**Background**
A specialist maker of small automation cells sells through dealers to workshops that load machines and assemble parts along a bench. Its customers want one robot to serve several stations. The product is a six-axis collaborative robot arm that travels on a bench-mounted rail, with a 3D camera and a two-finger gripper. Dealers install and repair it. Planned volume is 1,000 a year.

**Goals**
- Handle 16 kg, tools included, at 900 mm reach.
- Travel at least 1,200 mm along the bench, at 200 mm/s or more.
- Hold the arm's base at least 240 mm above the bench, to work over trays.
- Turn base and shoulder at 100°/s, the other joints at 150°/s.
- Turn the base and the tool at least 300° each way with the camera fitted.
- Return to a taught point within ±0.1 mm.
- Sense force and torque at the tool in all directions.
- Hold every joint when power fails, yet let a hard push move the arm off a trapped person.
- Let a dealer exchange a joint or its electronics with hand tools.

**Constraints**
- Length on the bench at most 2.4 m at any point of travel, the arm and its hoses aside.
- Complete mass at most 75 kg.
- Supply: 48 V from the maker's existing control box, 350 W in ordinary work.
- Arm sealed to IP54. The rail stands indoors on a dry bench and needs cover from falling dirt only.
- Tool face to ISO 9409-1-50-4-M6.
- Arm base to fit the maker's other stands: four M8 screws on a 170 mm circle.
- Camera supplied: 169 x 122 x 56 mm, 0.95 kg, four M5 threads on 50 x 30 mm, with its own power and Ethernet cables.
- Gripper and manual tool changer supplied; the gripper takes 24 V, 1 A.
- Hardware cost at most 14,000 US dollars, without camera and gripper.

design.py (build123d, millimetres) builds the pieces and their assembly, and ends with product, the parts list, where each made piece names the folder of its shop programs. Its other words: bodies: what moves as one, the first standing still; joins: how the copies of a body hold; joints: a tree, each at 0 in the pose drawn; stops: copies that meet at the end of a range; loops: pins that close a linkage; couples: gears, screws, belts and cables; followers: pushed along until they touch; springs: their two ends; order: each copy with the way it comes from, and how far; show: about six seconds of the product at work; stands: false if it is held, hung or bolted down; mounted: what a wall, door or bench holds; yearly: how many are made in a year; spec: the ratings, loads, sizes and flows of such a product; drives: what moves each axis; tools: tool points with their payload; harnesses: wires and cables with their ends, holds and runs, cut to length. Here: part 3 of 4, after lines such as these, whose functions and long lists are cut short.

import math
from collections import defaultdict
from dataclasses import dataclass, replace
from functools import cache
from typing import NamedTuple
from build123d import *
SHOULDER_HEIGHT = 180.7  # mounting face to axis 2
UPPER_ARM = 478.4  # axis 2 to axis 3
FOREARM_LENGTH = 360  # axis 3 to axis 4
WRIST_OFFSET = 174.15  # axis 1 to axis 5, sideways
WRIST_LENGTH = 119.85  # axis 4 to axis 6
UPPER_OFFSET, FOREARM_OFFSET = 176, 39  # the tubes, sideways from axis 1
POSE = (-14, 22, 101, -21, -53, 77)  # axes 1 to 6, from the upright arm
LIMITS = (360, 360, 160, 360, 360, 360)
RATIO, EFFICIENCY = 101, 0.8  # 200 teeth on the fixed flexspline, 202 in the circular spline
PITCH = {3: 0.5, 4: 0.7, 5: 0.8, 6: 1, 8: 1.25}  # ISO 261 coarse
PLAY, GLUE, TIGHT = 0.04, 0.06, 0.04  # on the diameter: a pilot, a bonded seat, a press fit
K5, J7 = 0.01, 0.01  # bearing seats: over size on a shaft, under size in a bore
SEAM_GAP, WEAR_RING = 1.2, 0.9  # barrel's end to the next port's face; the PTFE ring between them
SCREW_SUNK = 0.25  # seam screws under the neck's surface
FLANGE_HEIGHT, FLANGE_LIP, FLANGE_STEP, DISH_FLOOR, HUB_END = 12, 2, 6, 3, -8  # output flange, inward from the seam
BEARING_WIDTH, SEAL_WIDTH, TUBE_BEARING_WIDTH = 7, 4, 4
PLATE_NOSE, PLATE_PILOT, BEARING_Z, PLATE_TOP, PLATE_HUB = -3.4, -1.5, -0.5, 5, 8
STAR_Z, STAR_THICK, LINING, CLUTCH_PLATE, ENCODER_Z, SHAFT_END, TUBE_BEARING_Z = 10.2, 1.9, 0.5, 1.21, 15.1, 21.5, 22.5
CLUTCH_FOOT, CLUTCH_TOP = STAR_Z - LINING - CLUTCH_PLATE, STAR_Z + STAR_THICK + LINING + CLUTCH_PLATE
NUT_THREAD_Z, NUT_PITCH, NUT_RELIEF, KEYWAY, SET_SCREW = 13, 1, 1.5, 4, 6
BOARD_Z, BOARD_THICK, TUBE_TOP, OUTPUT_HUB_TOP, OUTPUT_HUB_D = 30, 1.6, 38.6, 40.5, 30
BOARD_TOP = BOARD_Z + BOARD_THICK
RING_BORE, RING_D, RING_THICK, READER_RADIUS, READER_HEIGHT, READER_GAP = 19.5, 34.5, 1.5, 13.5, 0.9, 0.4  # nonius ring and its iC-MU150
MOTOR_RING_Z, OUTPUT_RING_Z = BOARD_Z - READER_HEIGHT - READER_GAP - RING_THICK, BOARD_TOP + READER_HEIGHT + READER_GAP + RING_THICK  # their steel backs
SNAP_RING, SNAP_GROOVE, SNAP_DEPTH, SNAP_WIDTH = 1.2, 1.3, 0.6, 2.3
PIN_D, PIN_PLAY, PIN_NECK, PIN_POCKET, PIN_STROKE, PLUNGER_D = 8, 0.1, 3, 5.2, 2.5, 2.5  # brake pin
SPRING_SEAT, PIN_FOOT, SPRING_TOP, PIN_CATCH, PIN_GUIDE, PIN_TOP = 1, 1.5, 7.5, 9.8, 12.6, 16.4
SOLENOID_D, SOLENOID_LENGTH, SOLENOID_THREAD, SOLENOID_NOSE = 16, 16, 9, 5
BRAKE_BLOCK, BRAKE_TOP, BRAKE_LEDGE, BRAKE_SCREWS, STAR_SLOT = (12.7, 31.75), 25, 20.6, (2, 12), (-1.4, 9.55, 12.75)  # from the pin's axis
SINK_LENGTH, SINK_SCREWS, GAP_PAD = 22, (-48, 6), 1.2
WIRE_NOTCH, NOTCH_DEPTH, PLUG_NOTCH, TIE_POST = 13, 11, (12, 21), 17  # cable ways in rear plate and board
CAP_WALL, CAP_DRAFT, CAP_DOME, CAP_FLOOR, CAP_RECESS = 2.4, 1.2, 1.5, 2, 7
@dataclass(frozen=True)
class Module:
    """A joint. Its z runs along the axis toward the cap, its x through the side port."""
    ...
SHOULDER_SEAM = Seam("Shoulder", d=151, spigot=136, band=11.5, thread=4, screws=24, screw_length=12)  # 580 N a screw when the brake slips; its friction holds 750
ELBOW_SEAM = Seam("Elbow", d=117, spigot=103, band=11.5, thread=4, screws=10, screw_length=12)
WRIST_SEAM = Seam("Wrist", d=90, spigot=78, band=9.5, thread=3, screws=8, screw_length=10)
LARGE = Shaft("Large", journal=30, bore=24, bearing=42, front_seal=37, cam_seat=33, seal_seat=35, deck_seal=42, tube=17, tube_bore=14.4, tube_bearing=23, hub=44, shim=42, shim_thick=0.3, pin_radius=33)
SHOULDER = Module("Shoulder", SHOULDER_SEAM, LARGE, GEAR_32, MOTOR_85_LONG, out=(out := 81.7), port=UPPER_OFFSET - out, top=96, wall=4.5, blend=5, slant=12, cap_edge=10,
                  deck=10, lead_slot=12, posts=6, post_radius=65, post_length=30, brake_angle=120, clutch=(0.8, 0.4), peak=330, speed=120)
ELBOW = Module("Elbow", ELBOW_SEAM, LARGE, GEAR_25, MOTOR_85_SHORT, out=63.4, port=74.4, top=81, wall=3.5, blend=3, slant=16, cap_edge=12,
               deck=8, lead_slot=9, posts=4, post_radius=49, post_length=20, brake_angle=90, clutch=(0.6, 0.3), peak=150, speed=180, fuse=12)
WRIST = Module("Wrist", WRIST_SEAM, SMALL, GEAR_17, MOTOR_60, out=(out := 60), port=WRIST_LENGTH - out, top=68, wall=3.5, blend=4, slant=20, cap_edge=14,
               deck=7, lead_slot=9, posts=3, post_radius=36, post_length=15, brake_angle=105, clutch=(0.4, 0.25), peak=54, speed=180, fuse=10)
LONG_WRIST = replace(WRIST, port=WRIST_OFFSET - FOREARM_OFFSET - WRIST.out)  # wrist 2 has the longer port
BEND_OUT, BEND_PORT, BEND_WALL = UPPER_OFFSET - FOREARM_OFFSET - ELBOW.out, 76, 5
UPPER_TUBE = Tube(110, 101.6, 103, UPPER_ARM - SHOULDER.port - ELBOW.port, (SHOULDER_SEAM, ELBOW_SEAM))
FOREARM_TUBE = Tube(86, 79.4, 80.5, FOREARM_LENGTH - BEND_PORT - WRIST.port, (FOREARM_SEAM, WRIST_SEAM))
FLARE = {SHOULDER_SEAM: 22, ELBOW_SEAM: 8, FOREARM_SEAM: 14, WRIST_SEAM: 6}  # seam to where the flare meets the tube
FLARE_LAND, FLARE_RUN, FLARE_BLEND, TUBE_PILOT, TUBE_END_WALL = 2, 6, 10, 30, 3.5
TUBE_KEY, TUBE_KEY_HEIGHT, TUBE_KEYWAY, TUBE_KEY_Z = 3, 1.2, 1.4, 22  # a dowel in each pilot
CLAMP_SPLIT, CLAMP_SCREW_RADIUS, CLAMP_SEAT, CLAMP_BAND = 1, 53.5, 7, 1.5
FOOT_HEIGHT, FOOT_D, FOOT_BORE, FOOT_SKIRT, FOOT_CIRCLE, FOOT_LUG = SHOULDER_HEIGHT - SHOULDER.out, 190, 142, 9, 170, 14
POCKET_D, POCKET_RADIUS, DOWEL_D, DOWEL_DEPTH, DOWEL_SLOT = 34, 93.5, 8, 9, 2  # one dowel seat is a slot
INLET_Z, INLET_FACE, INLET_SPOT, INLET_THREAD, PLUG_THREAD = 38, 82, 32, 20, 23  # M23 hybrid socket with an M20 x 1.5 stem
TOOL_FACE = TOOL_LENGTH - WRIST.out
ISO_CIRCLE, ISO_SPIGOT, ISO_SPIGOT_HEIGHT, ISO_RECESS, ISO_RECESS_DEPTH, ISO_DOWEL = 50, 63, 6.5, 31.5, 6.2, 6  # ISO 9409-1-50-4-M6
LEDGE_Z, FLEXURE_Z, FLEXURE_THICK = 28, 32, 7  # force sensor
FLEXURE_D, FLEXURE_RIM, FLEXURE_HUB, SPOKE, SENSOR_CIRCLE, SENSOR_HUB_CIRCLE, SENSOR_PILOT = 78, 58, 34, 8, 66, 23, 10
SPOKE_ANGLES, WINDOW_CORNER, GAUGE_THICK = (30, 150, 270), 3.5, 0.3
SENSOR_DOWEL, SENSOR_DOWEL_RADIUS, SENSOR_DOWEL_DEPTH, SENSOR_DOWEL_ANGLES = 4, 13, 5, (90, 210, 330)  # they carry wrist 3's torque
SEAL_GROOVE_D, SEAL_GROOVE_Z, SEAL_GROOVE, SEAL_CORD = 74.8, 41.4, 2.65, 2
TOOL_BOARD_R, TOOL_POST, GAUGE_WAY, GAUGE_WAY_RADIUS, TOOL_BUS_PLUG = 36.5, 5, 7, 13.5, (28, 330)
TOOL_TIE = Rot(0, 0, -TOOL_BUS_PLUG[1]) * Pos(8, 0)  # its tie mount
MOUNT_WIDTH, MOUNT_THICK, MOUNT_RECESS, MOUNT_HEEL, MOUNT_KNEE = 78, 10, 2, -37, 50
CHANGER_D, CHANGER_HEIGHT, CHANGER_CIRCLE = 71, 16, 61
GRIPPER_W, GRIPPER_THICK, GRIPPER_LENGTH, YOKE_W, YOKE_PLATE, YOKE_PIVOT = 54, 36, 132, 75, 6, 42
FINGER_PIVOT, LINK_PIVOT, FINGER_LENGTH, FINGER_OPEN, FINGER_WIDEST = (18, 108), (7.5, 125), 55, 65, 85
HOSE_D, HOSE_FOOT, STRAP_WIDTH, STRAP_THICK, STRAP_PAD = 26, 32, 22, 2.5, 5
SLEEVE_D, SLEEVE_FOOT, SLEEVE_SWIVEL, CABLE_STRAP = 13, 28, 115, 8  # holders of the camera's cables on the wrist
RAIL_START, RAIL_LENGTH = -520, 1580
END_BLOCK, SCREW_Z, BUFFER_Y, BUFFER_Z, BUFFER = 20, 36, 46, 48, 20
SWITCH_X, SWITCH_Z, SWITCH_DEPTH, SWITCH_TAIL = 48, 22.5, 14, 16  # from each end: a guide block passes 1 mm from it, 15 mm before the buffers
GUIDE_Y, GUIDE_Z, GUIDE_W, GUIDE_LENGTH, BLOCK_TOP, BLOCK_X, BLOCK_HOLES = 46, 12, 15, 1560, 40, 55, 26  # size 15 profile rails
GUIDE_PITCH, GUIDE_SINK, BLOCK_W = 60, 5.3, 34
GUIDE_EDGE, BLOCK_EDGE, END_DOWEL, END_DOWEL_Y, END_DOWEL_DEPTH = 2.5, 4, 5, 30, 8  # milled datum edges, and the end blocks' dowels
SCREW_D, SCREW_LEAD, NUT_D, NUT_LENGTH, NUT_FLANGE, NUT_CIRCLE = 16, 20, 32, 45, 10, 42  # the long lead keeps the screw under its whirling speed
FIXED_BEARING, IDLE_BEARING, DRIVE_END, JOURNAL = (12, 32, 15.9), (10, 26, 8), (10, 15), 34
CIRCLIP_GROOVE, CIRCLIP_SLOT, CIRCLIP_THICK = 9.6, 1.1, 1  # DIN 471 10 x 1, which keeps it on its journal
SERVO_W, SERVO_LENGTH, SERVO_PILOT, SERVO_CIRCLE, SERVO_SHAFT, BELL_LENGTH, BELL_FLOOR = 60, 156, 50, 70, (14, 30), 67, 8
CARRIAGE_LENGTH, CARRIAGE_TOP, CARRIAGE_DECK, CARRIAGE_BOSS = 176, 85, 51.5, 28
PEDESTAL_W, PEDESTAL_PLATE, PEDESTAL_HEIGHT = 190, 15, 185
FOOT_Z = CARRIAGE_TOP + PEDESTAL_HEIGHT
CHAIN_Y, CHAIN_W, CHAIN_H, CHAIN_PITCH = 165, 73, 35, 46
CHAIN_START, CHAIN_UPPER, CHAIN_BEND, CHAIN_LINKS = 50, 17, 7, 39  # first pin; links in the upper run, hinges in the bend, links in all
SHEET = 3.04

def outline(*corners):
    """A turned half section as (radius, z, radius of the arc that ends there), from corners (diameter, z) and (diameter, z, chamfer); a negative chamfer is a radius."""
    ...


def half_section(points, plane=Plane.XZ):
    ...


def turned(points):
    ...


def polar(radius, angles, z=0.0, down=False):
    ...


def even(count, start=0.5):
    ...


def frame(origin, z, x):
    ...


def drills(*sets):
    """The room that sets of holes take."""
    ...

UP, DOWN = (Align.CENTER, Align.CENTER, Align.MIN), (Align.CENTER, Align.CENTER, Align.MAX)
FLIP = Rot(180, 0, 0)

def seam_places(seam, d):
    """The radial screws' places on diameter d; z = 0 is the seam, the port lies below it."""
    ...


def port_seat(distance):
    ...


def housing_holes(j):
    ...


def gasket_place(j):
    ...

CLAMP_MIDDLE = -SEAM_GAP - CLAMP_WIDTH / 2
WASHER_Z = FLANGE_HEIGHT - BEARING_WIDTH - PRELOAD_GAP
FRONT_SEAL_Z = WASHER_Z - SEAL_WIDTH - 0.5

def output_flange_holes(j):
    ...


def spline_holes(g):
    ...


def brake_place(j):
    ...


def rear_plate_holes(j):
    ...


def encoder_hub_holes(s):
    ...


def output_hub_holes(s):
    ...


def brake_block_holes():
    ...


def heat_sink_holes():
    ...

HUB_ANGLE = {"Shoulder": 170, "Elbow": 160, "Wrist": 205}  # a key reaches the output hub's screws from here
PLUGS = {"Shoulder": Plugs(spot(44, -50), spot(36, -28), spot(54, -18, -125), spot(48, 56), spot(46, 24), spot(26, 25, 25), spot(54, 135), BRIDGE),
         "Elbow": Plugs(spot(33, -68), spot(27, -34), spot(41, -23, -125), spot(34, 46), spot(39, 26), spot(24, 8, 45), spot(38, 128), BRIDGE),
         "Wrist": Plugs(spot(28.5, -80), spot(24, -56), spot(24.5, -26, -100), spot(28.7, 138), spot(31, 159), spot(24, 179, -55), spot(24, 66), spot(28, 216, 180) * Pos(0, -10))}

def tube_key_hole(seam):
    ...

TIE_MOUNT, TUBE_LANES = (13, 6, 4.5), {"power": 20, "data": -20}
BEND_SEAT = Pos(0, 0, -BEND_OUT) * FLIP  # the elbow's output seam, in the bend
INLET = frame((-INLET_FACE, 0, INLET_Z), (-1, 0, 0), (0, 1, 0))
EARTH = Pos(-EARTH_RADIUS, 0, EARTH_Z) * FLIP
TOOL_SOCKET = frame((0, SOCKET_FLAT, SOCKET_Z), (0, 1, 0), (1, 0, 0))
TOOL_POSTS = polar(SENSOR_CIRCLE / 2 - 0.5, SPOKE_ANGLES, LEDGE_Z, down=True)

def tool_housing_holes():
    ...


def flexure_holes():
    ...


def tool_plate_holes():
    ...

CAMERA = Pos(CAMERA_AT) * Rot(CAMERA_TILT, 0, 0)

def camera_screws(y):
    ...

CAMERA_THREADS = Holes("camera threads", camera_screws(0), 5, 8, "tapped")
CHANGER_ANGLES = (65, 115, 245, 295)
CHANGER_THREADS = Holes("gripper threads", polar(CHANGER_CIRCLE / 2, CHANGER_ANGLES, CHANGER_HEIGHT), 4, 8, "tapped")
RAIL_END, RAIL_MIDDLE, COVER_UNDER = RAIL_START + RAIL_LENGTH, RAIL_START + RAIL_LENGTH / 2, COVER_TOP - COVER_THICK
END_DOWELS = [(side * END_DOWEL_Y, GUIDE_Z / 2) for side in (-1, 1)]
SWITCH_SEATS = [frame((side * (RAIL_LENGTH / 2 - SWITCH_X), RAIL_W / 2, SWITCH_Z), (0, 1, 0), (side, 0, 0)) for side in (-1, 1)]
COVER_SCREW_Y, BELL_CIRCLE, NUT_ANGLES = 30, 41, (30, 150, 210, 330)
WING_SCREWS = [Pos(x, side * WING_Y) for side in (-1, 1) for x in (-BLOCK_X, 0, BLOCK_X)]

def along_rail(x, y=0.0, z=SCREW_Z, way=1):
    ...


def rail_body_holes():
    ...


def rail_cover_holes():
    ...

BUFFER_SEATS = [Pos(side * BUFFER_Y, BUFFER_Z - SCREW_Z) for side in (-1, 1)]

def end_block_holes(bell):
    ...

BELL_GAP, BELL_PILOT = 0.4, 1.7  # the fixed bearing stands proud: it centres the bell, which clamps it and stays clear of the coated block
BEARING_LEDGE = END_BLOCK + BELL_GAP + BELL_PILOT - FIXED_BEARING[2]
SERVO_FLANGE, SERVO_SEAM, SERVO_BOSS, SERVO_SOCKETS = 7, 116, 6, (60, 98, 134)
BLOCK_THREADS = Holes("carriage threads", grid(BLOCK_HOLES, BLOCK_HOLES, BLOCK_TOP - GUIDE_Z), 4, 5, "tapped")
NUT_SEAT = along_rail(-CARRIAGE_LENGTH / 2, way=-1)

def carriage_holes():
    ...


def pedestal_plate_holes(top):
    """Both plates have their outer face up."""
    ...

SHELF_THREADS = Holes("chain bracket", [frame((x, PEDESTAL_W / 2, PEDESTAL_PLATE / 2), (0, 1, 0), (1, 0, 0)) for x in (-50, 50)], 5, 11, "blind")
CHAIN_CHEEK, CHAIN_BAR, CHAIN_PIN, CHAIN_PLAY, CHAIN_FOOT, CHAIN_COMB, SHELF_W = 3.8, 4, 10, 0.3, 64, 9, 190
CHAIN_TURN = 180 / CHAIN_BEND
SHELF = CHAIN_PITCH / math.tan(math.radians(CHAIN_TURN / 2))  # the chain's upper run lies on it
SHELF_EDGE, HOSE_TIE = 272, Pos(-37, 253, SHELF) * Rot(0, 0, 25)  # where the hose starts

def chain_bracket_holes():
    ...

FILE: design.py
def make_chain_bracket():
    with BuildPart() as bracket:
        with BuildSketch(Plane.YZ):
            for grow, mode in ((SHEET, Mode.ADD), (0, Mode.SUBTRACT)):
                with Locations((PEDESTAL_W / 2 + SHEET - grow, SHELF - grow)):
                    RectangleRounded(SHELF_EDGE, SHELF_EDGE, SHEET + grow, align=Align.MIN, mode=mode)
            Rectangle(SHELF_EDGE, FOOT_Z, align=Align.MIN, mode=Mode.INTERSECT)
        extrude(amount=SHELF_W / 2, both=True)
        add(drills(*chain_bracket_holes()), mode=Mode.SUBTRACT)
    return bracket.part


# ================================================================ standard parts
def screw(head, d, key, top):
    with BuildPart() as piece:
        revolve(half_section(outline(*head, (0, top))), Axis.Z)
        with BuildSketch(Plane.XY.offset(top)):
            RegularPolygon(key / 2, 6, major_radius=False)
        extrude(amount=-0.4 * d, mode=Mode.SUBTRACT)
    return piece.part


def make_cap_screw(d, length):
    """ISO 4762"""
    head, key = {3: (5.5, 2.5), 4: (7, 3), 5: (8.5, 4), 6: (10, 5), 8: (13, 6)}[d]
    return screw([(0, -length), (d, -length), (d, 0), (head, 0), (head, d, d / 10)], d, key, d)


def make_countersunk_screw(d, length):
    """ISO 10642"""
    return screw([(0, -length), (d, -length), (d, -0.62 * d), (2.24 * d, 0)], d, {3: 2, 4: 2.5, 5: 3}[d], 0)


def make_button_screw(d, length):
    """ISO 7380"""
    return screw([(0, -length), (d, -length), (d, 0), (1.9 * d, 0), (1.9 * d, 0.55 * d, -0.45 * d)], d, {3: 2, 4: 2.5, 5: 3}[d], 0.55 * d)


def make_set_screw(d, length):
    """ISO 4026"""
    return screw([(0, -length), (d, -length, 0.5), (d, 0)], d, d / 2, 0)


def make_nylon_insert_nut():
    """ISO 7040 M5"""
    with BuildPart() as nut:
        with BuildSketch():
            RegularPolygon(4, 6, major_radius=False)
        extrude(amount=4.7)
        Cylinder(3.6, 6.2, align=UP)
        Hole(2.5)
    return nut.part


def make_dowel(d, length):
    """ISO 2338"""
    return turned(outline((0, 0), (d, 0, 0.5), (d, length, 0.5), (0, length)))


STANDOFF_STUD = 6


def standoff_depth(length):
    return min(length - 1, 8)


def make_standoff(d, length):
    with BuildPart() as post:
        with BuildSketch():
            RegularPolygon(2.75, 6, major_radius=False, rotation=30)
        extrude(amount=length)
        Cylinder(d / 2, STANDOFF_STUD, align=DOWN)
        with Locations((0, 0, length)):
            Hole(d / 2, standoff_depth(length))
    return post.part


# ================================================================ the copies: where each stands, what it moves with, what holds it, when it is fitted
PIECES, PLACES, BODIES, WHERE = {}, defaultdict(list), defaultdict(list, rail=[]), {}
JOINS, JOINTS, STOPS, COUPLES, FOLLOWERS, SPRINGS, LOOPS, DRIVES, MOUNTS = [], [], [], [], [], [], [], [], defaultdict(list)
GREY, BLUE, BRIGHT, BLACK = "#6f7276 paint", "#7fb2dc plastic", "aluminium", "#1d1e20 paint"
CAST, WROUGHT, STRONG, EXTRUDED = "aluminium A356", "aluminium 6061-T6", "aluminium 7075-T6", "aluminium 6063-T6"


def point(place, *xyz):
    return [round(v, 3) for v in (place * Pos(*xyz or (0, 0, 0))).position]


def way(place, *xyz):
    return [round(v, 6) for v in (place * Pos(*xyz or (0, 0, 1))).position - place.position]


def stand(name, entry, body, place):
    PIECES[name] = entry
    PLACES[name].append(place)
    copy = f"{name}-{len(PLACES[name])}"
    BODIES[body].append(copy)
    WHERE[copy] = place
    return copy


def made(name, body, place, material=WROUGHT, finish=BRIGHT, **more):
    return stand(name, {"folder": name.lower().replace(" ", "_"), "material": material, "finish": finish, **more}, body, place)


def bought(name, body, place, what, material, finish, grams, **more):
    return stand(name, {"bought": what, "material": material, "finish": finish, "grams": grams, **more}, body, place)


def thread(male, d, pitch, z0, z1):
    return {"male": male, "d": d, "pitch": pitch, "from": [0, 0, z0], "to": [0, 0, z1]}


def threads(holes):
    return [{"male": False, "d": holes.d, "pitch": holes.pitch, "from": point(p), "to": point(p, 0, 0, -holes.depth)} for p in holes.places]


def screws(kind, d, length, body, base, places):
    standard = {"Cap": "ISO4762", "Countersunk": "ISO10642", "Button": "ISO7380", "Set": "ISO4026"}[kind]
    return [stand(f"{kind} screw M{d}x{length}", {"bought": f"{standard} M{d}x{length}"}, body, base * p) for p in places]


def dowels(d, length, body, base, places):
    return [stand(f"Dowel {d}x{length}", {"bought": f"ISO2338 {d}x{length}"}, body, base * p) for p in places]


def standoffs(length, body, base, places):
    ends = [thread(True, 3, PITCH[3], 0, -STANDOFF_STUD), thread(False, 3, PITCH[3], length, length - standoff_depth(length))]
    return [bought(f"Standoff M3x{length}", body, base * p, f"male-female hexagon standoff M3 x {length} + 6, 5.5 across flats, brass", "brass", "brass", round(0.21 * length, 1), threads=ends) for p in places]


def bearing(sizes, inner_body, outer_body, place, kind="sealed thin section ball bearing"):
    bore, d, width = sizes
    grams, what = 0.0043 * (d * d - bore * bore) * width, f"{kind} {bore} x {d} x {width}"
    return [bought(f"Bearing {side} ring {bore}x{d}x{width}", body, place, what, "bearing steel", "bright steel", round(share * grams, 1)) for side, body, share in (("inner", inner_body, 0.35), ("outer", outer_body, 0.65))]


def shaft_seal(bore, d, body, place):
    return bought(f"Shaft seal {bore}x{d}", body, place, f"rotary shaft seal {bore} x {d} x {SEAL_WIDTH}, NBR", "rubber NBR", "black rubber", round(d / 14, 1))


def put(copies, place=None, side=1, travel=40):
    """A step of the order: the copies come along the z of place, from its + or - side."""
    step = {"put": [copies] if isinstance(copies, str) else list(copies)}
    return step if place is None else {**step, "from": way(place, 0, 0, side), "travel": travel}


def drive_in(copies, travel=40):
    """Screws that stand side by side."""
    return put(copies, WHERE[copies[0]], 1, travel)


def group(name, steps, place, side=1, travel=150):
    return [{"group": name, "steps": steps}, put(f"@{name}", place, side, travel)]


def hinge(name, on, moves, place, **more):
    JOINTS.append({"name": name, "type": "hinge", "on": on, "moves": moves, "at": point(place), "axis": way(place), **more})


class Joint(NamedTuple):
    size: Module
    place: Location
    seat: Location
    steps: list
    closing: list
    housing: str
    flange: str
    plate: str
    board: str
    windings: str
    solenoid: str
    port_tie: str
    shaft_tie: str

def joint_module(name, j, place, seat, body, output, carried=False):
    """One joint: place is its housing's, seat its output's. carried: the housing moves and the output stands."""
    s, g, m, n, rotor = j.shaft, j.gear, j.motor, j.name, f"{name} rotor"
    at = lambda z: place * Pos(0, 0, z)
    rear, gear_face, brake = at(j.plate_z), seat * Pos(0, 0, FLANGE_HEIGHT), at(j.plate_z) * brake_place(j)
    reducer = f"strain wave reducer, high-torque hollow hat unit {g.size} with sealed crossed roller output bearing and flange O-rings, {RATIO} to 1, {g.average} N m average, {g.peak} peak"
    kit = f"{m.d} x {m.stack}, bore {m.bore}, 48 V, {m.torque} N m"
    magnet = f"tubular push solenoid 12 V, {SOLENOID_D} x {SOLENOID_LENGTH}, stroke {PIN_STROKE}, held at 1 W, 5 N on a pulse of 0.6 A"

    housing = made("Long wrist housing" if j is LONG_WRIST else f"{n} housing", body, place, CAST, GREY)
    deck_seal = shaft_seal(s.seal_seat, s.deck_seal, body, at(j.seat_z + SEAL_WIDTH) * FLIP)
    stator = bought(f"{n} stator", body, at(j.stack_z), f"frameless torque motor stator {kit}", "laminated silicon steel", "steel", m.grams[0])
    windings = bought(f"{n} windings", body, at(j.stack_z), f"frameless torque motor stator {kit}", "copper, potted", "copper", m.grams[1])
    shaft = made(f"{n} rotor shaft", rotor, place, "alloy steel 42CrMo4", "steel", threads=[thread(True, s.journal, NUT_PITCH, j.plate_z + SHAFT_END, j.plate_z + NUT_THREAD_Z)])
    magnets = bought(f"{n} rotor", rotor, at(j.stack_z), f"frameless torque motor rotor {kit}", "steel ring with neodymium magnets", "nickel", m.grams[2])
    rear_bearing = bearing((s.journal, s.bearing, BEARING_WIDTH), rotor, body, rear * Pos(0, 0, BEARING_Z))
    snap_ring = bought(f"{s.name} snap ring", body, rear * Pos(0, 0, BEARING_Z), f"snap ring for bores {s.bearing} x {SNAP_RING}, without lugs", "spring steel", "blackened steel", round(s.bearing / 17, 1), flexible=True)
    washer = bought(f"{s.name} wave washer", output, seat * Pos(0, 0, WASHER_Z), f"wave washer for a {s.bearing} mm ball bearing, 35 N", "spring steel", "blackened steel", round(s.bearing ** 2 / 1750, 1), flexible=True)
    plate = made(f"{n} rear plate", body, rear)
    plate_screws = screws("Cap", 3, 12, body, rear, rear_plate_holes(j)[0].places)
    gear = [bought(f"{n} output bearing", body, at(j.gear_z), reducer, "bearing steel", "grey steel", g.grams[0]),
            bought(f"{n} flexspline", body, at(j.gear_z), reducer, "alloy steel", "bright steel", g.grams[1]),
            bought(f"{n} circular spline", output, gear_face, reducer, "bearing steel", "grey steel", g.grams[2], threads=threads(spline_holes(g))),
            bought(f"{n} wave generator", rotor, at(j.gear_z), reducer, "bearing steel", "bright steel", g.grams[3])]
    gear_screws = screws("Cap", g.thread, g.screw_length, body, at(-g.ring), housing_holes(j)[0].places)
    flange = made(f"{n} output flange", output, seat, STRONG)
    front_seal = shaft_seal(s.journal, s.front_seal, output, seat * Pos(0, 0, FRONT_SEAL_Z))
    front_bearing = bearing((s.journal, s.bearing, BEARING_WIDTH), rotor, output, gear_face * Pos(0, 0, -BEARING_WIDTH))
    tube = made(f"{n} cable tube", output, seat)
    flange_screws = screws("Cap", g.thread, 16, output, seat, output_flange_holes(j)[0].places)

    over = lambda z: rear * Pos(0, 0, z)
    spring = made("Pin spring", body, brake * Pos(0, 0, SPRING_SEAT), "spring steel", "steel")
    pin = made("Brake pin", f"{name} brake pin", brake, "alloy steel 42CrMo4", "steel")
    block = made("Brake block", body, brake, "steel C45", "blackened steel")
    block_screws = screws("Cap", 4, 20, body, brake, brake_block_holes()[0].places)
    solenoid = [bought("Brake solenoid", body, brake, magnet, "steel and copper", "zinc steel", 19, threads=[thread(True, SOLENOID_THREAD, 1, BRAKE_TOP, BRAKE_TOP - SOLENOID_NOSE)]),
                bought("Solenoid plunger", f"{name} plunger", brake, magnet, "steel", "steel", 3)]
    collar = made(f"{s.name} brake collar", rotor, rear, "stainless steel 303", "stainless steel")
    plates = [made(f"{s.name} clutch plate", rotor, over(z), "stainless steel 430", "stainless steel") for z in (CLUTCH_FOOT, CLUTCH_TOP - CLUTCH_PLATE)]
    star = made(f"{s.name} brake star", f"{name} star", over(STAR_Z) * Rot(0, 0, j.brake_angle), "steel C45", "steel")
    linings = [bought(f"{s.name} clutch lining", f"{name} star", over(z), f"friction washer {s.journal + 10} x {s.journal + 1} x {LINING}, dry, friction 0.33", "resin-bonded friction facing", "#5a4632 plastic", round(s.journal / 60, 1))
               for z in (STAR_Z - LINING, STAR_Z + STAR_THICK)]
    clutch = bought(f"{n} clutch spring", rotor, over(CLUTCH_TOP), f"disc spring {s.journal + 10} x {s.journal}.4 x {j.clutch[0]}", "spring steel", "blackened steel", round(0.12 * (s.journal + 5) * j.clutch[0], 1), flexible=True)
    shim = bought(f"{s.name} clutch shim", rotor, over(s.shim_z), f"shim ring {s.journal} x {s.shim} x {s.shim_thick}, steel, DIN 988", "steel", "bright steel", round(0.0062 * (s.shim ** 2 - s.journal ** 2) * s.shim_thick, 1))
    hub = made(f"{s.name} encoder hub", rotor, rear, threads=[thread(False, s.journal, NUT_PITCH, ENCODER_Z, SHAFT_END - NUT_RELIEF)])
    set_screw = screws("Set", 3, SET_SCREW, rotor, rear, [encoder_hub_holes(s).places[0] * Pos(0, 0, SET_SCREW - (s.hub - s.journal - K5) / 2)])
    tube_bearing = bearing((s.tube, s.tube_bearing, TUBE_BEARING_WIDTH), output, rotor, over(TUBE_BEARING_Z))
    output_hub = made(f"{s.name} output hub", output, rear * Rot(0, 0, HUB_ANGLE[n]))
    hub_screws = screws("Set", 3, SET_SCREW, output, WHERE[output_hub], [p * Pos(0, 0, SET_SCREW - (OUTPUT_HUB_D - s.tube + PLAY) / 2) for p in output_hub_holes(s).places])
    motor_ring, output_ring = (bought("Encoder ring", on, where, f"axial magnetic encoder ring {RING_D} x {RING_BORE}, nonius tracks of 32 and 31 pole pairs, 1.5 mm poles", "rubber-bonded ferrite on steel", "blackened steel", 5)
                               for on, where in ((rotor, over(MOTOR_RING_Z)), (output, over(OUTPUT_RING_Z) * FLIP)))
    cooling = [put(made("Heat sink", body, rear, EXTRUDED), place, 1, 80), drive_in(screws("Button", 3, 8, body, rear, heat_sink_holes().places), 80),
               put(bought("Gap pad", body, rear, f"self-adhesive thermal gap pad {GAP_PAD} thick, 3 W/mK, insulating", "silicone", "light grey plastic", 1.5), place, 1, 60)] if s is LARGE else []
    posts = lambda z: polar(j.post_radius, even(j.posts), z)
    board_posts = standoffs(BOARD_Z - PLATE_TOP, body, rear, posts(PLATE_TOP))
    board = made(f"{n} drive board", body, rear * Pos(0, 0, BOARD_Z), "FR4", "green")
    tie_places = PLUGS[n].port_tie, PLUGS[n].shaft_tie
    ties = [bought("Tie post", body, over(BOARD_TOP) * p, f"cable tie standoff, {TIE_POST} high, for an M3 screw", "PA6", "white plastic", 0.6, threads=[thread(False, 3, PITCH[3], 0, 8)]) for p in tie_places]
    tie_screws = screws("Button", 3, 8, body, over(BOARD_Z), [p * FLIP for p in tie_places])
    cap_posts = standoffs(j.post_length, body, rear, posts(BOARD_TOP))
    gasket = made(f"{n} gasket", body, place * gasket_place(j), "foam", "black rubber")  # closed-cell EPDM
    cap = made(f"{n} cap", body, place, "PC-ABS", BLUE)
    cap_screws = screws("Button", 3, 8, body, place, posts(j.cap_seat + CAP_FLOOR))
    wear_ring = made(f"{n} wear ring", output, seat, "PTFE", "light grey plastic")

    JOINS.extend([[deck_seal, housing, "press"], [stator, housing, "glue"], [magnets, shaft, "glue"], [rear_bearing[0], shaft, "press"], [snap_ring, plate, "snap"], [gear[3], shaft, "press"],
                  [front_seal, flange, "press"], [front_bearing[0], shaft, "press"], [tube, flange, "glue"], *[[one, star, "glue"] for one in linings],
                  [motor_ring, hub, "glue"], [tube_bearing[1], hub, "press"], [output_ring, output_hub, "glue"], *[cooling[2]["put"] + cooling[0]["put"] + ["glue"] for _ in cooling[:1]]])
    down = lambda *copies: [put(one, place, 1, 80) for one in copies]
    # A mandrel through the hollow shaft leads the magnets into the stator. Both rotor bearings are pressed on by their inner rings;
    # the shaft's rear end stands on an anvil while the wave generator and the front bearing go on. The flange and its tube only slide in.
    # The output hub goes on with its screws started, and a key tightens them between the sockets.
    steps = [put(housing), put(deck_seal, place, -1, 80), put([stator, windings], place, 1, 120),
             *group(f"{name} rotor", [put(shaft), put(magnets, place, 1, 70), *group(f"{name} rear plate", [put(plate), put(rear_bearing, place, -1), put(snap_ring, place, -1)], place, 1, 40)], place, 1, 180),
             drive_in(plate_screws, 90), put(gear, place, -1, 70), drive_in(gear_screws, 70), put(front_bearing, place, -1),
             *group(f"{name} output", [put(flange), put(front_seal, place), put(tube, place), put(washer, place, 1, 160)], place, -1, 170), drive_in(flange_screws),
             *down(collar, plates[0]), *group(f"{name} star", [put(star), put(linings[0], place, -1), put(linings[1], place)], place, 1, 80), *down(plates[1], clutch, shim),
             *group(f"{name} motor encoder", [put(hub), put(tube_bearing, place), put(motor_ring, place)], place, 1, 80), drive_in(set_screw, 12),
             *down(block), drive_in(block_screws, 80), *down(spring, pin, solenoid), *cooling, drive_in(board_posts, 80),
             *group(f"{name} board", [put(board), drive_in(ties), drive_in(tie_screws)], place, 1, 60),
             *group(f"{name} output encoder", [put(output_hub), put(output_ring, place, -1), *[drive_in([one], 12) for one in hub_screws]], place, 1, 60),
             drive_in(cap_posts, 60), put(wear_ring, place, -1)]
    turned_by, limit = POSE[len(DRIVES)], LIMITS[len(DRIVES)]
    hinge(name, *((output, body) if carried else (body, output)), AXES[len(DRIVES)], range=[-limit - turned_by, limit - turned_by])
    hinge(rotor, body, rotor, AXES[len(DRIVES)])
    hinge(f"{name} slip clutch", rotor, f"{name} star", rear * Pos(0, 0, STAR_Z), holds_by=[plates[1], linings[1]])
    # The solenoid's current keeps the brake off
    for part, more in (("plunger", {"holds_by": solenoid}), ("brake pin", {})):
        JOINTS.append({"name": f"{name} {part}", "type": "slide", "on": body, "moves": f"{name} {part}", "at": point(brake), "axis": way(brake), "range": [0, PIN_STROKE], **more})
    STOPS.extend({"joint": f"{name} plunger", "at": at, "between": solenoid[::-1]} for at in (0, PIN_STROKE))
    FOLLOWERS.append({"joint": f"{name} brake pin", "between": [pin, solenoid[1]], "toward": 1})
    SPRINGS.append({"copy": spring, "from": [body, point(brake, 0, 0, SPRING_SEAT)], "to": [f"{name} brake pin", point(brake, 0, 0, SPRING_TOP)]})
    COUPLES.append({"follows": rotor, "drive": name, "ratio": -RATIO if carried else RATIO, "between": [gear[3], gear[1] if carried else gear[2]], "unit": True})
    DRIVES.append({"joint": name, "by": [stator, magnets], "rated": j.rated, "peak": j.peak, "speed": j.speed, "brake": True})
    return Joint(j, place, seat, group(name, steps, place, 1 if carried else 0), [put(gasket, place, 1, 70), put(cap, place, 1, 70), drive_in(cap_screws)], housing, flange, plate, board, windings, solenoid[0], *ties)


def seam_fixing(seam, body, seat):
    """The radial screws of a seam, and its flat ring."""
    fixing = screws("Countersunk", seam.thread, seam.screw_length, body, seat, seam_places(seam, seam.neck - 2 * SCREW_SUNK))
    band = made(f"{seam.name} flat ring", body, seat, "rubber NBR", "black rubber")
    return [*[drive_in([one], 15) for one in fixing], {**put(band), "in_place": "opened"}]


def tie_mount(body, place, on):
    mount = bought("Tie mount", body, place, "adhesive cable tie mount", "PA6", "white plastic", 0.5)
    JOINS.append([mount, on, "glue"])
    return mount


def bonded_tube(name, tube, body, near, far):
    middle = made(name, body, near)
    ends = [made(f"{seam.name} tube end", body, seat) for seam, seat in zip(tube.ends, (near, far))]
    keys = [dowels(TUBE_KEY, 8, body, seat, [tube_key_hole(seam).places[0] * Pos(0, 0, TUBE_KEY_HEIGHT - 8)]) for seam, seat in zip(tube.ends, (near, far))]
    JOINS.extend(join for end, key in zip(ends, keys) for join in ([end, middle, "glue"], [*key, end, "press"]))
    radius = math.sqrt((tube.socket / 2 - TUBE_END_WALL) ** 2 - (TIE_MOUNT[1] / 2) ** 2)
    fitting = []
    for end, key, seam, seat, side in zip(ends, keys, tube.ends, (near, far), (1, -1)):
        steps = [put(end), drive_in(key)]
        for kind, angle in TUBE_LANES.items():
            mount = tie_mount(body, seat * Rot(0, 0, side * angle) * frame((radius, 0, FLARE[seam] + FLARE_RUN + 12), -X, Z), end)
            MOUNTS[tube, kind].append(mount)
            steps.append({**put(mount), "path": [way(WHERE[mount], 0, 0, 20), way(WHERE[mount], -80, 0, 0)]})
        fitting += group(end[:-2].lower(), steps, seat, -1, 50)
    return group(name.lower(), [put(middle), *fitting], near, 1, 40) + seam_fixing(tube.ends[0], body, near)


def port_first(joint):
    """A joint that goes on by its side port."""
    return [joint.steps[0], put(joint.steps[1]["put"], joint.place * port_seat(0), -1)]


# ---------------------------------------------------------------- frames of the links
X, Y, Z = Vector(1, 0, 0), Vector(0, 1, 0), Vector(0, 0, 1)
FOOT = Pos(0, 0, FOOT_Z)
LINK_1 = FOOT * Pos(0, 0, SHOULDER_HEIGHT) * Rot(0, 0, POSE[0])
LINK_2 = LINK_1 * Rot(0, -POSE[1], 0)
LINK_3 = LINK_2 * Pos(0, 0, UPPER_ARM) * Rot(0, -POSE[2], 0)
LINK_4 = LINK_3 * Pos(0, -WRIST_OFFSET, FOREARM_LENGTH) * Rot(0, -POSE[3], 0)
LINK_5 = LINK_4 * Pos(0, 0, WRIST_LENGTH) * Rot(0, 0, POSE[4])
TOOL = LINK_5 * frame((0, -WRIST.out, 0), -Y, -X) * Rot(0, 0, POSE[5])
FACE = TOOL * Pos(0, 0, TOOL_FACE)
GRIPPER = FACE * Pos(0, 0, MOUNT_THICK + CHANGER_HEIGHT)
AT_BASE = LINK_1 * frame((0, 0, 0), Z, -Y)
AT_SHOULDER = LINK_2 * frame((0, -UPPER_OFFSET, 0), -Y, Z)
AT_ELBOW = LINK_2 * frame((0, -UPPER_OFFSET, UPPER_ARM), -Y, -Z)
AT_BEND = LINK_3 * frame((0, -FOREARM_OFFSET, 0), Y, Z)
AT_WRIST_1 = LINK_3 * frame((0, -FOREARM_OFFSET, FOREARM_LENGTH), Y, -Z)
AT_WRIST_2 = LINK_4 * frame((0, 0, 0), -Z, Y)
AT_WRIST_3 = LINK_5 * frame((0, 0, 0), Y, -Z)
AXES = (AT_BASE, AT_SHOULDER, AT_ELBOW, AT_WRIST_1 * FLIP, AT_WRIST_2 * FLIP, AT_WRIST_3 * FLIP)
UPPER_NEAR, UPPER_FAR = AT_SHOULDER * port_seat(SHOULDER.port), AT_ELBOW * port_seat(ELBOW.port)
FOREARM_NEAR, FOREARM_FAR = AT_BEND * port_seat(BEND_PORT), AT_WRIST_1 * port_seat(WRIST.port)

# ---------------------------------------------------------------- rail
ORIGIN, BED, MOTOR_END, IDLE_END = Pos(0, 0, 0), Pos(RAIL_MIDDLE, 0, 0), along_rail(RAIL_START, way=-1), along_rail(RAIL_END)
BELL = MOTOR_END * Pos(0, 0, END_BLOCK + BELL_GAP)
SERVO = BELL * Pos(0, 0, BELL_LENGTH)
TRAVEL = [RAIL_START + BUFFER + CARRIAGE_LENGTH / 2, RAIL_END - BUFFER - CARRIAGE_LENGTH / 2]
GUIDE, BALL_SCREW = f"profile rail and carriage 15, standard, {GUIDE_LENGTH} long, 11.4 kN", f"ball screw and nut {SCREW_D} x {SCREW_LEAD}, thread {RAIL_LENGTH} long, 7 kN"
SERVO_TORQUE = 1.27
SERVO_MOTOR = f"servo motor 60 mm, 48 V 400 W, {SERVO_TORQUE} N m, 3000 rpm, with encoder and spring-applied brake 24 V 1.3 N m"

rail_body = made("Rail body", "rail", BED, EXTRUDED)
guides = [[bought("Guide rail", "rail", BED * Pos(0, y, GUIDE_Z), GUIDE, "bearing steel", "ground steel", 2260),
           *[bought("Guide block", "carriage", Pos(x, y, GUIDE_Z), GUIDE, "bearing steel", "ground steel", 180, threads=threads(BLOCK_THREADS)) for x in (-BLOCK_X, BLOCK_X)]] for y in (-GUIDE_Y, GUIDE_Y)]
carriage = made("Carriage", "carriage", ORIGIN)
ball_screw = bought("Ball screw", "ball screw", MOTOR_END, BALL_SCREW, "bearing steel", "bright steel", 2350, threads=[thread(True, FIXED_BEARING[0], 1, END_BLOCK, BEARING_LEDGE + JOURNAL)])
ball_nut = bought("Ball nut", "carriage", NUT_SEAT, BALL_SCREW, "bearing steel", "grey steel", 260)
drive_block, idle_block = made("Drive end block", "rail", MOTOR_END, finish=BLACK), made("Idle end block", "rail", IDLE_END, finish=BLACK)
fixed_bearing = bearing(FIXED_BEARING, "ball screw", "rail", MOTOR_END * Pos(0, 0, BEARING_LEDGE), "double row angular contact ball bearing")
idle_bearing = bearing(IDLE_BEARING, "ball screw", "rail", IDLE_END * Pos(0, 0, BEARING_LEDGE), "deep groove ball bearing")
circlip = bought("Idle circlip", "ball screw", IDLE_END * Pos(0, 0, BEARING_LEDGE + IDLE_BEARING[2]), f"shaft circlip DIN 471 {IDLE_BEARING[0]} x {CIRCLIP_THICK}, groove {CIRCLIP_GROOVE} x {CIRCLIP_SLOT}",
                 "spring steel", "blackened steel", 0.4, flexible=True)
lock_nut = bought("Lock nut", "ball screw", BELL * Pos(0, 0, BELL_PILOT), "bearing lock nut M12 x 1", "steel", "blackened steel", 18, threads=[thread(False, FIXED_BEARING[0], 1, 0, 14)])
coupling = bought("Coupling", "ball screw", MOTOR_END * Pos(0, 0, BEARING_LEDGE + JOURNAL + DRIVE_END[1]), "bellows coupling with clamp hubs, bores 10 and 14, 5 N m", "aluminium", BRIGHT, 45)
bell = made("Motor bell", "rail", BELL)
servo = [bought("Rail servo", "rail", SERVO, SERVO_MOTOR, "aluminium, steel and copper", BLACK, 1650), bought("Rail servo shaft", "ball screw", SERVO, SERVO_MOTOR, "steel", "bright steel", 85)]
buffers = [[bought("Buffer", "rail", end * p, "rubber buffer 20 x 20 with M6 x 18 stud", "rubber on steel", "black rubber", 15, threads=[thread(True, 6, PITCH[6], 0, 18)]) for p in BUFFER_SEATS] for end in (MOTOR_END, IDLE_END)]
switches = [bought("Limit switch", "rail", BED * p, "inductive proximity switch M8 x 1, flush, 24 V, 2 mm, with lock nut", "nickel-plated brass", "nickel", 12, threads=[thread(True, 8, 1, 0, -SWITCH_DEPTH)]) for p in SWITCH_SEATS]
cover = made("Rail cover", "rail", BED, EXTRUDED)
guide_fixing = screws("Cap", 4, 20, "rail", BED * Pos(0, 0, GUIDE_W - GUIDE_SINK), rail_body_holes()[0].places)
under_blocks = [one for one in guide_fixing if abs(WHERE[one].position.X) < CARRIAGE_LENGTH]
JOINS += [[fixed_bearing[0], ball_screw, "press"], [fixed_bearing[1], drive_block, "press"], [idle_bearing[0], ball_screw, "press"], [circlip, ball_screw, "snap"], [coupling, ball_screw, "clamp"], [coupling, servo[1], "clamp"]]
ORDER = [put(rail_body), put(guides[0], ORIGIN, 1, 60), put(guides[1], ORIGIN, 1, 60),
         drive_in([one for one in guide_fixing if one not in under_blocks]),
         {**drive_in(under_blocks), "aside": {block: [2 * CARRIAGE_LENGTH, 0, 0] for guide in guides for block in guide[1:]}}, drive_in(switches),
         *group("carriage", [put(carriage), put([ball_screw, ball_nut], NUT_SEAT, 1, 1250), drive_in(screws("Cap", 4, 20, "carriage", NUT_SEAT, polar(NUT_CIRCLE / 2, NUT_ANGLES, NUT_FLANGE)))], ORIGIN),
         drive_in(screws("Cap", 4, 16, "carriage", ORIGIN, carriage_holes()[0].places))]
for block, end, rings, both in zip((drive_block, idle_block), (MOTOR_END, IDLE_END), (fixed_bearing, idle_bearing), buffers):
    pins = dowels(END_DOWEL, 2 * END_DOWEL_DEPTH, "rail", end, [Pos(y, z - SCREW_Z, -END_DOWEL_DEPTH) for y, z in END_DOWELS])
    JOINS += [[one, rail_body, "press"] for one in pins]
    ORDER += [drive_in(pins), *group(block[:-2].lower(), [put(block), put(both, end, -1)], end, 1, 80), drive_in(screws("Cap", 5, 30, "rail", end, end_block_holes(False)[0].places)), put(rings, end, 1, 60)]
ORDER += [put(circlip, IDLE_END), put(lock_nut, BELL), put(bell, BELL, 1, 50), drive_in(screws("Cap", 4, 16, "rail", BELL, polar(BELL_CIRCLE / 2, even(4, 0), BELL_FLOOR)), 80), put(coupling, BELL, 1, 60), put(servo, BELL),
          drive_in(screws("Cap", 5, 16, "rail", SERVO, polar(SERVO_CIRCLE / 2, even(4), SERVO_FLANGE)), 140), put(cover, ORIGIN), drive_in(screws("Button", 4, 10, "rail", BED, rail_cover_holes().places))]

# ---------------------------------------------------------------- pedestal and foot
UNDER, OVER = Pos(0, 0, CARRIAGE_TOP + PEDESTAL_PLATE) * FLIP, FOOT * Pos(0, 0, -PEDESTAL_PLATE)
pedestal_base, column, pedestal_top = made("Pedestal base", "carriage", UNDER), made("Pedestal column", "carriage", UNDER * FLIP, EXTRUDED), made("Pedestal top", "carriage", OVER)
foot_dowels = dowels(DOWEL_D, 16, "carriage", FOOT, polar(FOOT_CIRCLE / 2, even(2), 1 - DOWEL_DEPTH))
foot = made("Foot", "carriage", FOOT)
base_socket = bought("Base socket", "carriage", FOOT * INLET, "circular connector M23 hybrid, 3 power pins, earth and 4 signal pins, panel, front mount, 28 A", "nickel-plated brass", "nickel", 55,
                     threads=[thread(True, INLET_THREAD, 1.5, 0, -10), thread(True, PLUG_THREAD, 1, 5, 19)])
base_plug = bought("Base plug", "carriage", FOOT * INLET, "circular connector M23 hybrid, moulded cable plug, 28 A", "PUR and brass", "black plastic", 90, threads=[thread(False, PLUG_THREAD, 1, 7, 19)])
earth_screw = screws("Cap", 4, 8, "carriage", FOOT, [EARTH * Pos(0, 0, 0.8)])  # its head clamps the earth wire's ring
foot_mounts = {kind: tie_mount("carriage", FOOT * Rot(0, 0, angle) * frame((math.sqrt(FOOT_BORE ** 2 - TIE_MOUNT[0] ** 2) / 2, 0, INLET_Z), -X, Y), foot) for kind, angle in (("power", 115), ("data", 245))}
JOINS += [[one, pedestal_top, "press"] for one in foot_dowels]
ORDER += [*group("pedestal", [put(column), put(pedestal_base, UNDER), drive_in(screws("Cap", 8, 25, "carriage", UNDER, pedestal_plate_holes(False)[1].places))], ORIGIN),
          drive_in(screws("Cap", 6, 30, "carriage", UNDER * FLIP, WING_SCREWS), 200), put(pedestal_top, OVER), drive_in(screws("Cap", 8, 25, "carriage", OVER, pedestal_plate_holes(True)[1].places)),
          drive_in(foot_dowels), *group("foot", [put(foot), *[drive_in([one]) for one in foot_mounts.values()], drive_in([base_socket]), drive_in(earth_screw)], FOOT), drive_in(screws("Cap", 8, 25, "carriage", FOOT, polar(FOOT_CIRCLE / 2, even(4), FOOT_LUG)), 100), drive_in([base_plug])]

chain_bracket = made("Chain bracket", "carriage", ORIGIN, "stainless steel 304", "stainless steel")
CHAIN = f"energy chain {CHAIN_W} x {CHAIN_H}, pitch {CHAIN_PITCH}, radius 100, {CHAIN_LINKS} links, with end brackets"


def chain_angles(travel):
    """The angle at each pin: the bend rolls on by one link for two pitches of the carriage's travel."""
    first = CHAIN_UPPER - travel / (2 * CHAIN_PITCH)
    return [CHAIN_TURN * max(0, min(k + 1 - first, first + CHAIN_BEND - k, 1)) for k in range(CHAIN_LINKS + 1)]


CHAIN_TOP = chain_pin = Pos(CHAIN_START, CHAIN_Y, SHELF + CHAIN_H / 2)
chain = [bought("Chain end", "carriage", CHAIN_TOP, CHAIN, "PA6-GF30", "black plastic", 35)]
for k, angle in enumerate(chain_angles(0)):
    hinge(f"chain {k}", f"chain {k - 1}" if k else "carriage", f"chain {k}", chain_pin * Rot(-90, 0, 0), slack=True)  # free on its pins; stops inside let it bend one way only, by CHAIN_TURN
    chain_pin *= Rot(0, angle, 0)
    if k < CHAIN_LINKS:
        chain.append(bought(f"Chain {'inner' if k % 2 else 'outer'} link", f"chain {k}", chain_pin, CHAIN, "PA6-GF30", "black plastic", 36))
        chain_pin *= Pos(CHAIN_PITCH, 0, 0)
CHAIN_BOTTOM = chain_pin * Rot(0, 180, 0)
chain.append(bought("Chain end", f"chain {CHAIN_LINKS}", CHAIN_BOTTOM, CHAIN, "PA6-GF30", "black plastic", 35))
ORDER += [put(chain_bracket, Rot(-90, 0, 0)), drive_in(screws("Cap", 5, 12, "carriage", OVER * Pos(0, SHEET, 0), SHELF_THREADS.places)),
          {**put(chain), "in_place": "opened"}, drive_in(screws("Button", 5, 16, "carriage", Pos(0, 0, CHAIN_BAR), chain_bracket_holes()[0].places)),
          drive_in([stand("Nylon insert nut", {"bought": "ISO7040 M5"}, "carriage", p * Pos(0, 0, -SHEET) * FLIP) for p in chain_bracket_holes()[0].places])]

# ---------------------------------------------------------------- arm
JOINTS += [{"name": "rail", "type": "slide", "on": "rail", "moves": "carriage", "at": [0, GUIDE_Y, GUIDE_Z + GUIDE_W / 2], "axis": [1, 0, 0], "range": TRAVEL}]
base = joint_module("base", SHOULDER, AT_BASE, FOOT * Pos(0, 0, FOOT_HEIGHT), "shoulder link", "carriage", carried=True)
shoulder = joint_module("shoulder", SHOULDER, AT_SHOULDER, AT_BASE * port_seat(SHOULDER.port), "upper arm", "shoulder link", carried=True)
elbow = joint_module("elbow", ELBOW, AT_ELBOW, AT_BEND * BEND_SEAT, "upper arm", "forearm")
wrist_1 = joint_module("wrist 1", WRIST, AT_WRIST_1, AT_WRIST_2 * port_seat(LONG_WRIST.port), "forearm", "wrist 1 link")
wrist_2 = joint_module("wrist 2", LONG_WRIST, AT_WRIST_2, AT_WRIST_3 * port_seat(WRIST.port), "wrist 1 link", "wrist 2 link")
wrist_3 = joint_module("wrist 3", WRIST, AT_WRIST_3, TOOL * FLIP, "wrist 2 link", "tool")

CLAMPS = [elbow.seat * Pos(0, 0, CLAMP_MIDDLE) * Rot(0, 0, angle) for angle in (0, 180)]
clamp_halves = [made("Clamp half", "forearm", place, STRONG) for place in CLAMPS]
ORDER += [*base.steps, *seam_fixing(SHOULDER_SEAM, "carriage", base.seat), *shoulder.steps, *seam_fixing(SHOULDER_SEAM, "shoulder link", shoulder.seat),
          *bonded_tube("Upper tube", UPPER_TUBE, "upper arm", UPPER_NEAR, UPPER_FAR), *port_first(elbow), *seam_fixing(ELBOW_SEAM, "upper arm", UPPER_FAR),
          put(bend := made("Elbow bend", "forearm", AT_BEND, CAST, GREY), AT_BEND), *[put(half, place * Rot(-90, 0, 0), 1, 70) for half, place in zip(clamp_halves, CLAMPS)],
          *[drive_in(screws("Cap", 5, 16, "forearm", place, [frame((CLAMP_SCREW_RADIUS, CLAMP_SEAT, 0), Y, X)])) for place in CLAMPS],
          {**put(made("Clamp band", "forearm", CLAMPS[0], "rubber NBR", "black rubber")), "in_place": "opened"},
          *bonded_tube("Forearm tube", FOREARM_TUBE, "forearm", FOREARM_NEAR, FOREARM_FAR), *port_first(wrist_1), *seam_fixing(WRIST_SEAM, "forearm", FOREARM_FAR),
          *port_first(wrist_2), *seam_fixing(WRIST_SEAM, "wrist 1 link", wrist_1.seat), *port_first(wrist_3), *seam_fixing(WRIST_SEAM, "wrist 2 link", wrist_2.seat)]

# ---------------------------------------------------------------- tool flange
TOOL_BOARD = TOOL * Pos(0, 0, LEDGE_Z - TOOL_POST) * FLIP
tool_housing, flexure, tool_plate = made("Tool housing", "tool", TOOL), made("Sensor flexure", "tool", TOOL, STRONG), made("Tool plate", "tool", TOOL, STRONG)
gauges = [bought("Strain gauge", "tool", TOOL * p, "foil strain gauge rosette, two full bridges, 1 kohm, matched to aluminium", "polyimide foil", "#c8862a plastic", 0.1) for p in polar((FLEXURE_HUB + FLEXURE_RIM) / 4, SPOKE_ANGLES, FLEXURE_Z, down=True)]
sensor_seal = bought("Sensor seal", "tool", TOOL * Pos(0, 0, SEAL_GROOVE_Z + SEAL_GROOVE / 2), "O-ring 74 x 2, soft silicone", "silicone", "black rubber", 1)
tool_socket = bought("Tool socket", "tool", TOOL * TOOL_SOCKET, "circular connector M8 A, 8 pins, panel, front mount, 30 V, 1.5 A", "nickel-plated brass", "nickel", 6, threads=[thread(True, 8, 0.5, 0, -5), thread(True, 8, 1, 2, 9)])
tool_board = made("Tool board", "tool", TOOL_BOARD, "FR4", "green")

tool_mount = tie_mount("tool", TOOL_BOARD * Pos(0, 0, BOARD_THICK) * TOOL_TIE, tool_board)
hub_dowels = dowels(SENSOR_DOWEL, 2 * SENSOR_DOWEL_DEPTH, "tool", TOOL * Pos(0, 0, SENSOR_DOWEL_DEPTH), tool_plate_holes()[3].places)
JOINS += [[one, flexure, "glue"] for one in gauges] + [[one, tool_plate, "press"] for one in hub_dowels]
ORDER += [*group("tool flange", [put(tool_housing), *group("force sensor", [put(tool_plate), drive_in(hub_dowels), {**put(sensor_seal), "in_place": "opened"}, put(flexure, TOOL, -1), drive_in(gauges),
                                                                            drive_in(screws("Cap", 4, 12, "tool", TOOL, flexure_holes()[1].places[:6]))], TOOL, 1, 30),
                                 drive_in(screws("Button", 4, 10, "tool", TOOL, tool_housing_holes()[0].places)), drive_in([tool_socket]), drive_in(standoffs(TOOL_POST, "tool", TOOL, TOOL_POSTS)),
                                 put(tool_board, TOOL, -1), drive_in(screws("Button", 3, 5, "tool", TOOL * Pos(0, 0, -TOOL_POST - BOARD_THICK), TOOL_POSTS)), drive_in([tool_mount])], TOOL, 1, 40),
          *seam_fixing(WRIST_SEAM, "tool", wrist_3.seat)]
ARM = {"Base": base, "Shoulder": shoulder, "Elbow": elbow, "Wrist 1": wrist_1, "Wrist 2": wrist_2, "Wrist 3": wrist_3}
ORDER += [step for joint in ARM.values() for step in joint.closing]

# ---------------------------------------------------------------- camera and gripper
HAND = "two-finger servo gripper with motor, gearbox and lead screw, 24 V 15 W, stroke 110, 40 N"
camera_bracket = made("Camera bracket", "tool", FACE, finish=BLACK)
camera = bought("Camera", "tool", FACE * CAMERA, "structured-light 3D camera 169 x 122 x 56, 24 V", "magnesium", "#2c2d31 paint", 945, threads=threads(CAMERA_THREADS))
changer = bought("Tool changer", "tool", FACE * Pos(0, 0, MOUNT_THICK), "manual tool changer for ISO 9409-1-50-4-M6", "aluminium", "#1f5fa8 paint", 170, threads=threads(CHANGER_THREADS))
tool_dowel = dowels(ISO_DOWEL, 20, "tool", FACE, polar(ISO_CIRCLE / 2, [90], -ISO_RECESS_DEPTH))
tool_plug = bought("Tool plug", "tool", TOOL * TOOL_SOCKET, "circular connector M8 A, 8 pins, angled moulded cable plug", "PUR and brass", "black plastic", 8, threads=[thread(False, 8, 1, 3, 9)])
gripper = [bought("Gripper case", "tool", GRIPPER, HAND, "aluminium", "#b9bbbd paint", 640)]
for side, angle in (("left", 0), ("right", 180)):
    root, link_root = (GRIPPER * Rot(0, 0, angle) * Pos(x, 0, z) * Rot(0, FINGER_OPEN, 0) for x, z in (FINGER_PIVOT, LINK_PIVOT))
    knuckle, across = root * Pos(0, 0, FINGER_LENGTH) * Rot(0, -FINGER_OPEN, 0), Rot(90, 0, 0)
    gripper += [bought("Gripper finger", f"{side} finger", root, HAND, "aluminium", "#b9bbbd paint", 40), bought("Gripper link", f"{side} link", link_root, HAND, "aluminium", BRIGHT, 8),
                bought("Gripper tip", f"{side} tip", knuckle, HAND, "aluminium", BRIGHT, 25)]
    hinge(f"{side} finger", "tool", f"{side} finger", root * across, range=[FINGER_OPEN - FINGER_WIDEST, FINGER_OPEN])
    hinge(f"{side} tip", f"{side} finger", f"{side} tip", knuckle * across)
    hinge(f"{side} link", "tool", f"{side} link", link_root * across)
    LOOPS.append({"between": [f"{side} link", f"{side} tip"], "at": point(link_root, 0, 0, FINGER_LENGTH), "axis": way(root * across)})
ORDER += [drive_in([tool_plug]), drive_in(tool_dowel),
          *group("camera", [put(camera_bracket), put(camera, FACE * CAMERA * Rot(-90, 0, 0)), drive_in(screws("Cap", 5, 16, "tool", FACE * CAMERA, camera_screws(-MOUNT_THICK)), 20)], FACE, 1, 140),
          put(changer, FACE), drive_in(screws("Cap", 6, 25, "tool", GRIPPER, polar(ISO_CIRCLE / 2, even(4), -9))), put(gripper, FACE),
          drive_in(screws("Cap", 4, 12, "tool", GRIPPER, polar(CHANGER_CIRCLE / 2, CHANGER_ANGLES, YOKE_PLATE)))]
hose_rings = []
for name, body, on, d, place, swivel in (("Upper", "upper arm", "Upper tube-1", UPPER_TUBE.d, UPPER_NEAR * Pos(0, 0, 40) * Rot(0, 0, 105), 0),
                                         ("Elbow", "upper arm", "Elbow flat ring-1", ELBOW_SEAM.d, UPPER_FAR * Pos(0, 0, -SEAM_GAP - ELBOW_SEAM.band / 2) * Rot(0, 0, -80), -68),
                                         ("Forearm", "forearm", "Forearm tube-1", FOREARM_TUBE.d, FOREARM_FAR * Pos(0, 0, 26) * Rot(0, 0, 320), 70)):
    holder = f"swivelling hose holder {HOSE_D} with hook-and-loop strap"
    strap = bought(f"{name} hose strap", body, place, holder, "fabric", "black fabric", 10)
    hose_rings.append(bought("Hose ring", body, place * Pos(d / 2 + STRAP_PAD + HOSE_FOOT, 0, 0) * Rot(swivel, 0, 0), holder, "PA6", "black plastic", 12))
    JOINS.append([strap, on, "tie"])  # drawn through its buckle and closed by hook and loop
    ORDER += [{**put(strap), "in_place": "wound"}, put(hose_rings[-1], place * Rot(0, 90, 0))]
cable_straps, holder = [], f"hook-and-loop cable holder with tie saddle and clip-on swivel ring {SLEEVE_D}"
for body, on, joint, angle in (("wrist 1 link", wrist_2.housing, wrist_2, -80), ("wrist 2 link", wrist_3.housing, wrist_3, 130)):
    cable_straps.append(bought("Wrist cable strap", body, joint.place * Pos(0, 0, CABLE_STRAP / 2 + 1.5 - WRIST.out) * Rot(0, 0, angle), holder, "fabric", "black fabric", 4))
    JOINS.append([cable_straps[-1], on, "tie"])
    ORDER.append({**put(cable_straps[-1]), "in_place": "wound"})
cable_ring = bought("Cable ring", "wrist 2 link", WHERE[cable_straps[1]] * Pos(WRIST.r + STRAP_PAD + SLEEVE_FOOT, 0, 0) * Rot(SLEEVE_SWIVEL, 0, 0), holder, "PA6", "black plastic", 3)
ORDER.append(put(cable_ring, WHERE[cable_straps[1]] * Rot(0, 90, 0)))
hinge("ball screw", "rail", "ball screw", MOTOR_END)
COUPLES += [{"follows": "ball screw", "drive": "rail", "ratio": 360 / SCREW_LEAD, "between": [ball_screw, ball_nut], "unit": True},
            {"follows": "right finger", "drive": "left finger", "ratio": 1, "between": [gripper[4], gripper[1]], "unit": True}]
THRUST = round(SERVO_TORQUE * 2000 * math.pi * 0.9 / SCREW_LEAD)
DRIVES += [{"joint": "rail", "by": servo, "rated": THRUST, "peak": 3 * THRUST, "speed": 250, "brake": True}, {"joint": "left finger", "by": gripper[:2], "rated": 4.4, "peak": 4.4, "speed": 70, "brake": True}]
STOPS += [{"joint": "rail", "at": at, "between": [carriage, both[0]]} for at, both in zip(TRAVEL, buffers)]

# ---------------------------------------------------------------- wiring
# 48 V comes from the control box (left out) by the base cable and base socket, and goes on from board to board, two wires and two contacts a pole.
#   The arm takes 7 A as a rule; the box plans each move within 16 A, or 32 A for 2 s, and has a 16 A fuse. Where the wire gets thinner a board has a fuse:
#   12 A after the elbow, 10 A after each wrist, 1.5 A for the tool. The cable's earth core ends on a screw of its own in the foot.
# A twisted harness of its own takes the RS-485 pair and the line ENABLE (48 V through the stop circuit) to each joint.
#   At a stop the motors brake first, into the box's dump resistor, which stays on the arm's side of the contactors; the stop relay opens ENABLE after 0.3 s.
#   That, or a supply under 36 V, shuts each board's 12 V converter with no firmware involved: the gates go off, the solenoid drops and the spring sets the brake.
# On each drive board three half bridges feed the motor; 12 V, 1 A serves the gate drivers and the solenoid, 5 V the encoder readers, 3.3 V the controller.
# On the tool board one converter gives the gripper 24 V, 1 A by the tool socket, which also has RS-485; another feeds the controller and the strain gauges.
# The camera's 24 V, 4 A cable (two cores a pole) and its Ethernet cable run through chain and hose.
# The rail servo (48 V, 10 A), its brake (set by the same stop circuit), its encoder and the limit switches have their own cables to the control box.
HARNESSES, BOX_FUSE = [], 16
FREE = {  # free lengths
    "Shoulder motor": 130, "Elbow motor": 104, "Wrist motor": 80, "Shoulder brake": 34, "Elbow brake": 34, "Wrist brake": 28, "Earth": 60,
    "Base power": 310, "Base data": 285, "Shoulder power": 312, "Shoulder data": 283, "Upper arm power": (135, 252, 122), "Upper arm data": (145, 252, 130), "Forearm power": (335, 172, 115), "Forearm data": (330, 172, 120),
    "Wrist 1 power": 240, "Wrist 1 data": 250, "Wrist 2 power": 226, "Wrist 2 data": 236, "Tool bus": 170, "gauge": 22, "Tool socket": 29, "Gripper": 135, "servo": 210, "limit": 108,
    "lead-out": 122, "chain": 1925, "Base cable": 425, "Shelf turn": 117, "Shoulder hose": 1400, "Upper arm hose": 334, "Elbow hose": 840, "Wrist loops": (560, 600, 620), "Camera power": 240, "Camera data": 260}
STUBS = {  # from a tie to each of its plugs
    "Foot power": [80], "Foot data": [85], "Shoulder port power": [37], "Shoulder port data": [29], "Shoulder shaft power": [36, 45], "Shoulder shaft data": [29],
    "Elbow port power": [36], "Elbow port data": [25], "Elbow shaft power": [29, 36], "Elbow shaft data": [24],
    "Wrist port power": [28], "Wrist port data": [19], "Wrist shaft power": [22, 24], "Wrist shaft data": [19], "Tool": [15]}
POWER, DATA = (("+48V", "red"), ("GND", "black")), (("A", "white"), ("B", "blue"), ("ENABLE", "yellow"))
SOCKETS = {("port", "power"): ["J1"], ("shaft", "power"): ["J2", "J3"], ("port", "data"): ["J4"], ("shaft", "data"): ["J5"]}
LEAD_RISE = {"Shoulder": 32, "Elbow": 17, "Wrist": 21}  # the motor's leads, over the board; the elbow's are bent down by hand to clear its cap
WIRE_D = {16: 2.9, 18: 2.3, 20: 1.9, 26: 1.1}  # silicone, by AWG
LANE = {"power": -3.5, "data": 4.5}  # where each harness lies across a tie post


def end(copy, by, place, **more):
    return {"on": copy, "by": by, "at": point(place), "out": way(place), "row": way(place, 1, 0, 0), **more}


def open_end(place, **more):
    return {"by": "open", "at": point(place), "out": way(place), **more}


def tie(copy, *at):
    return {"tie": copy, "at": point(WHERE[copy], *at), "along": way(WHERE[copy], 1, 0, 0)}


def harness(name, length, after, first, points, last, dressed=False, **content):
    HARNESSES.append({"name": name, "after": after, "ends": {"a": first, "b": last}, "runs": [{"via": ["a", length, *points, "b"], "dressed": dressed}], **content})


def on_board(joint, place, rise):
    return point(joint.place * place, 0, 0, joint.size.plate_z + BOARD_TOP + rise)


class Side(NamedTuple):
    """One end of a bus harness: its plugs, the tie before them, and the way to that tie."""
    name: str
    plugs: list
    tie: dict
    points: list
    before: str = ""  # the step after which this side is plugged and tied, where a later one closes it in
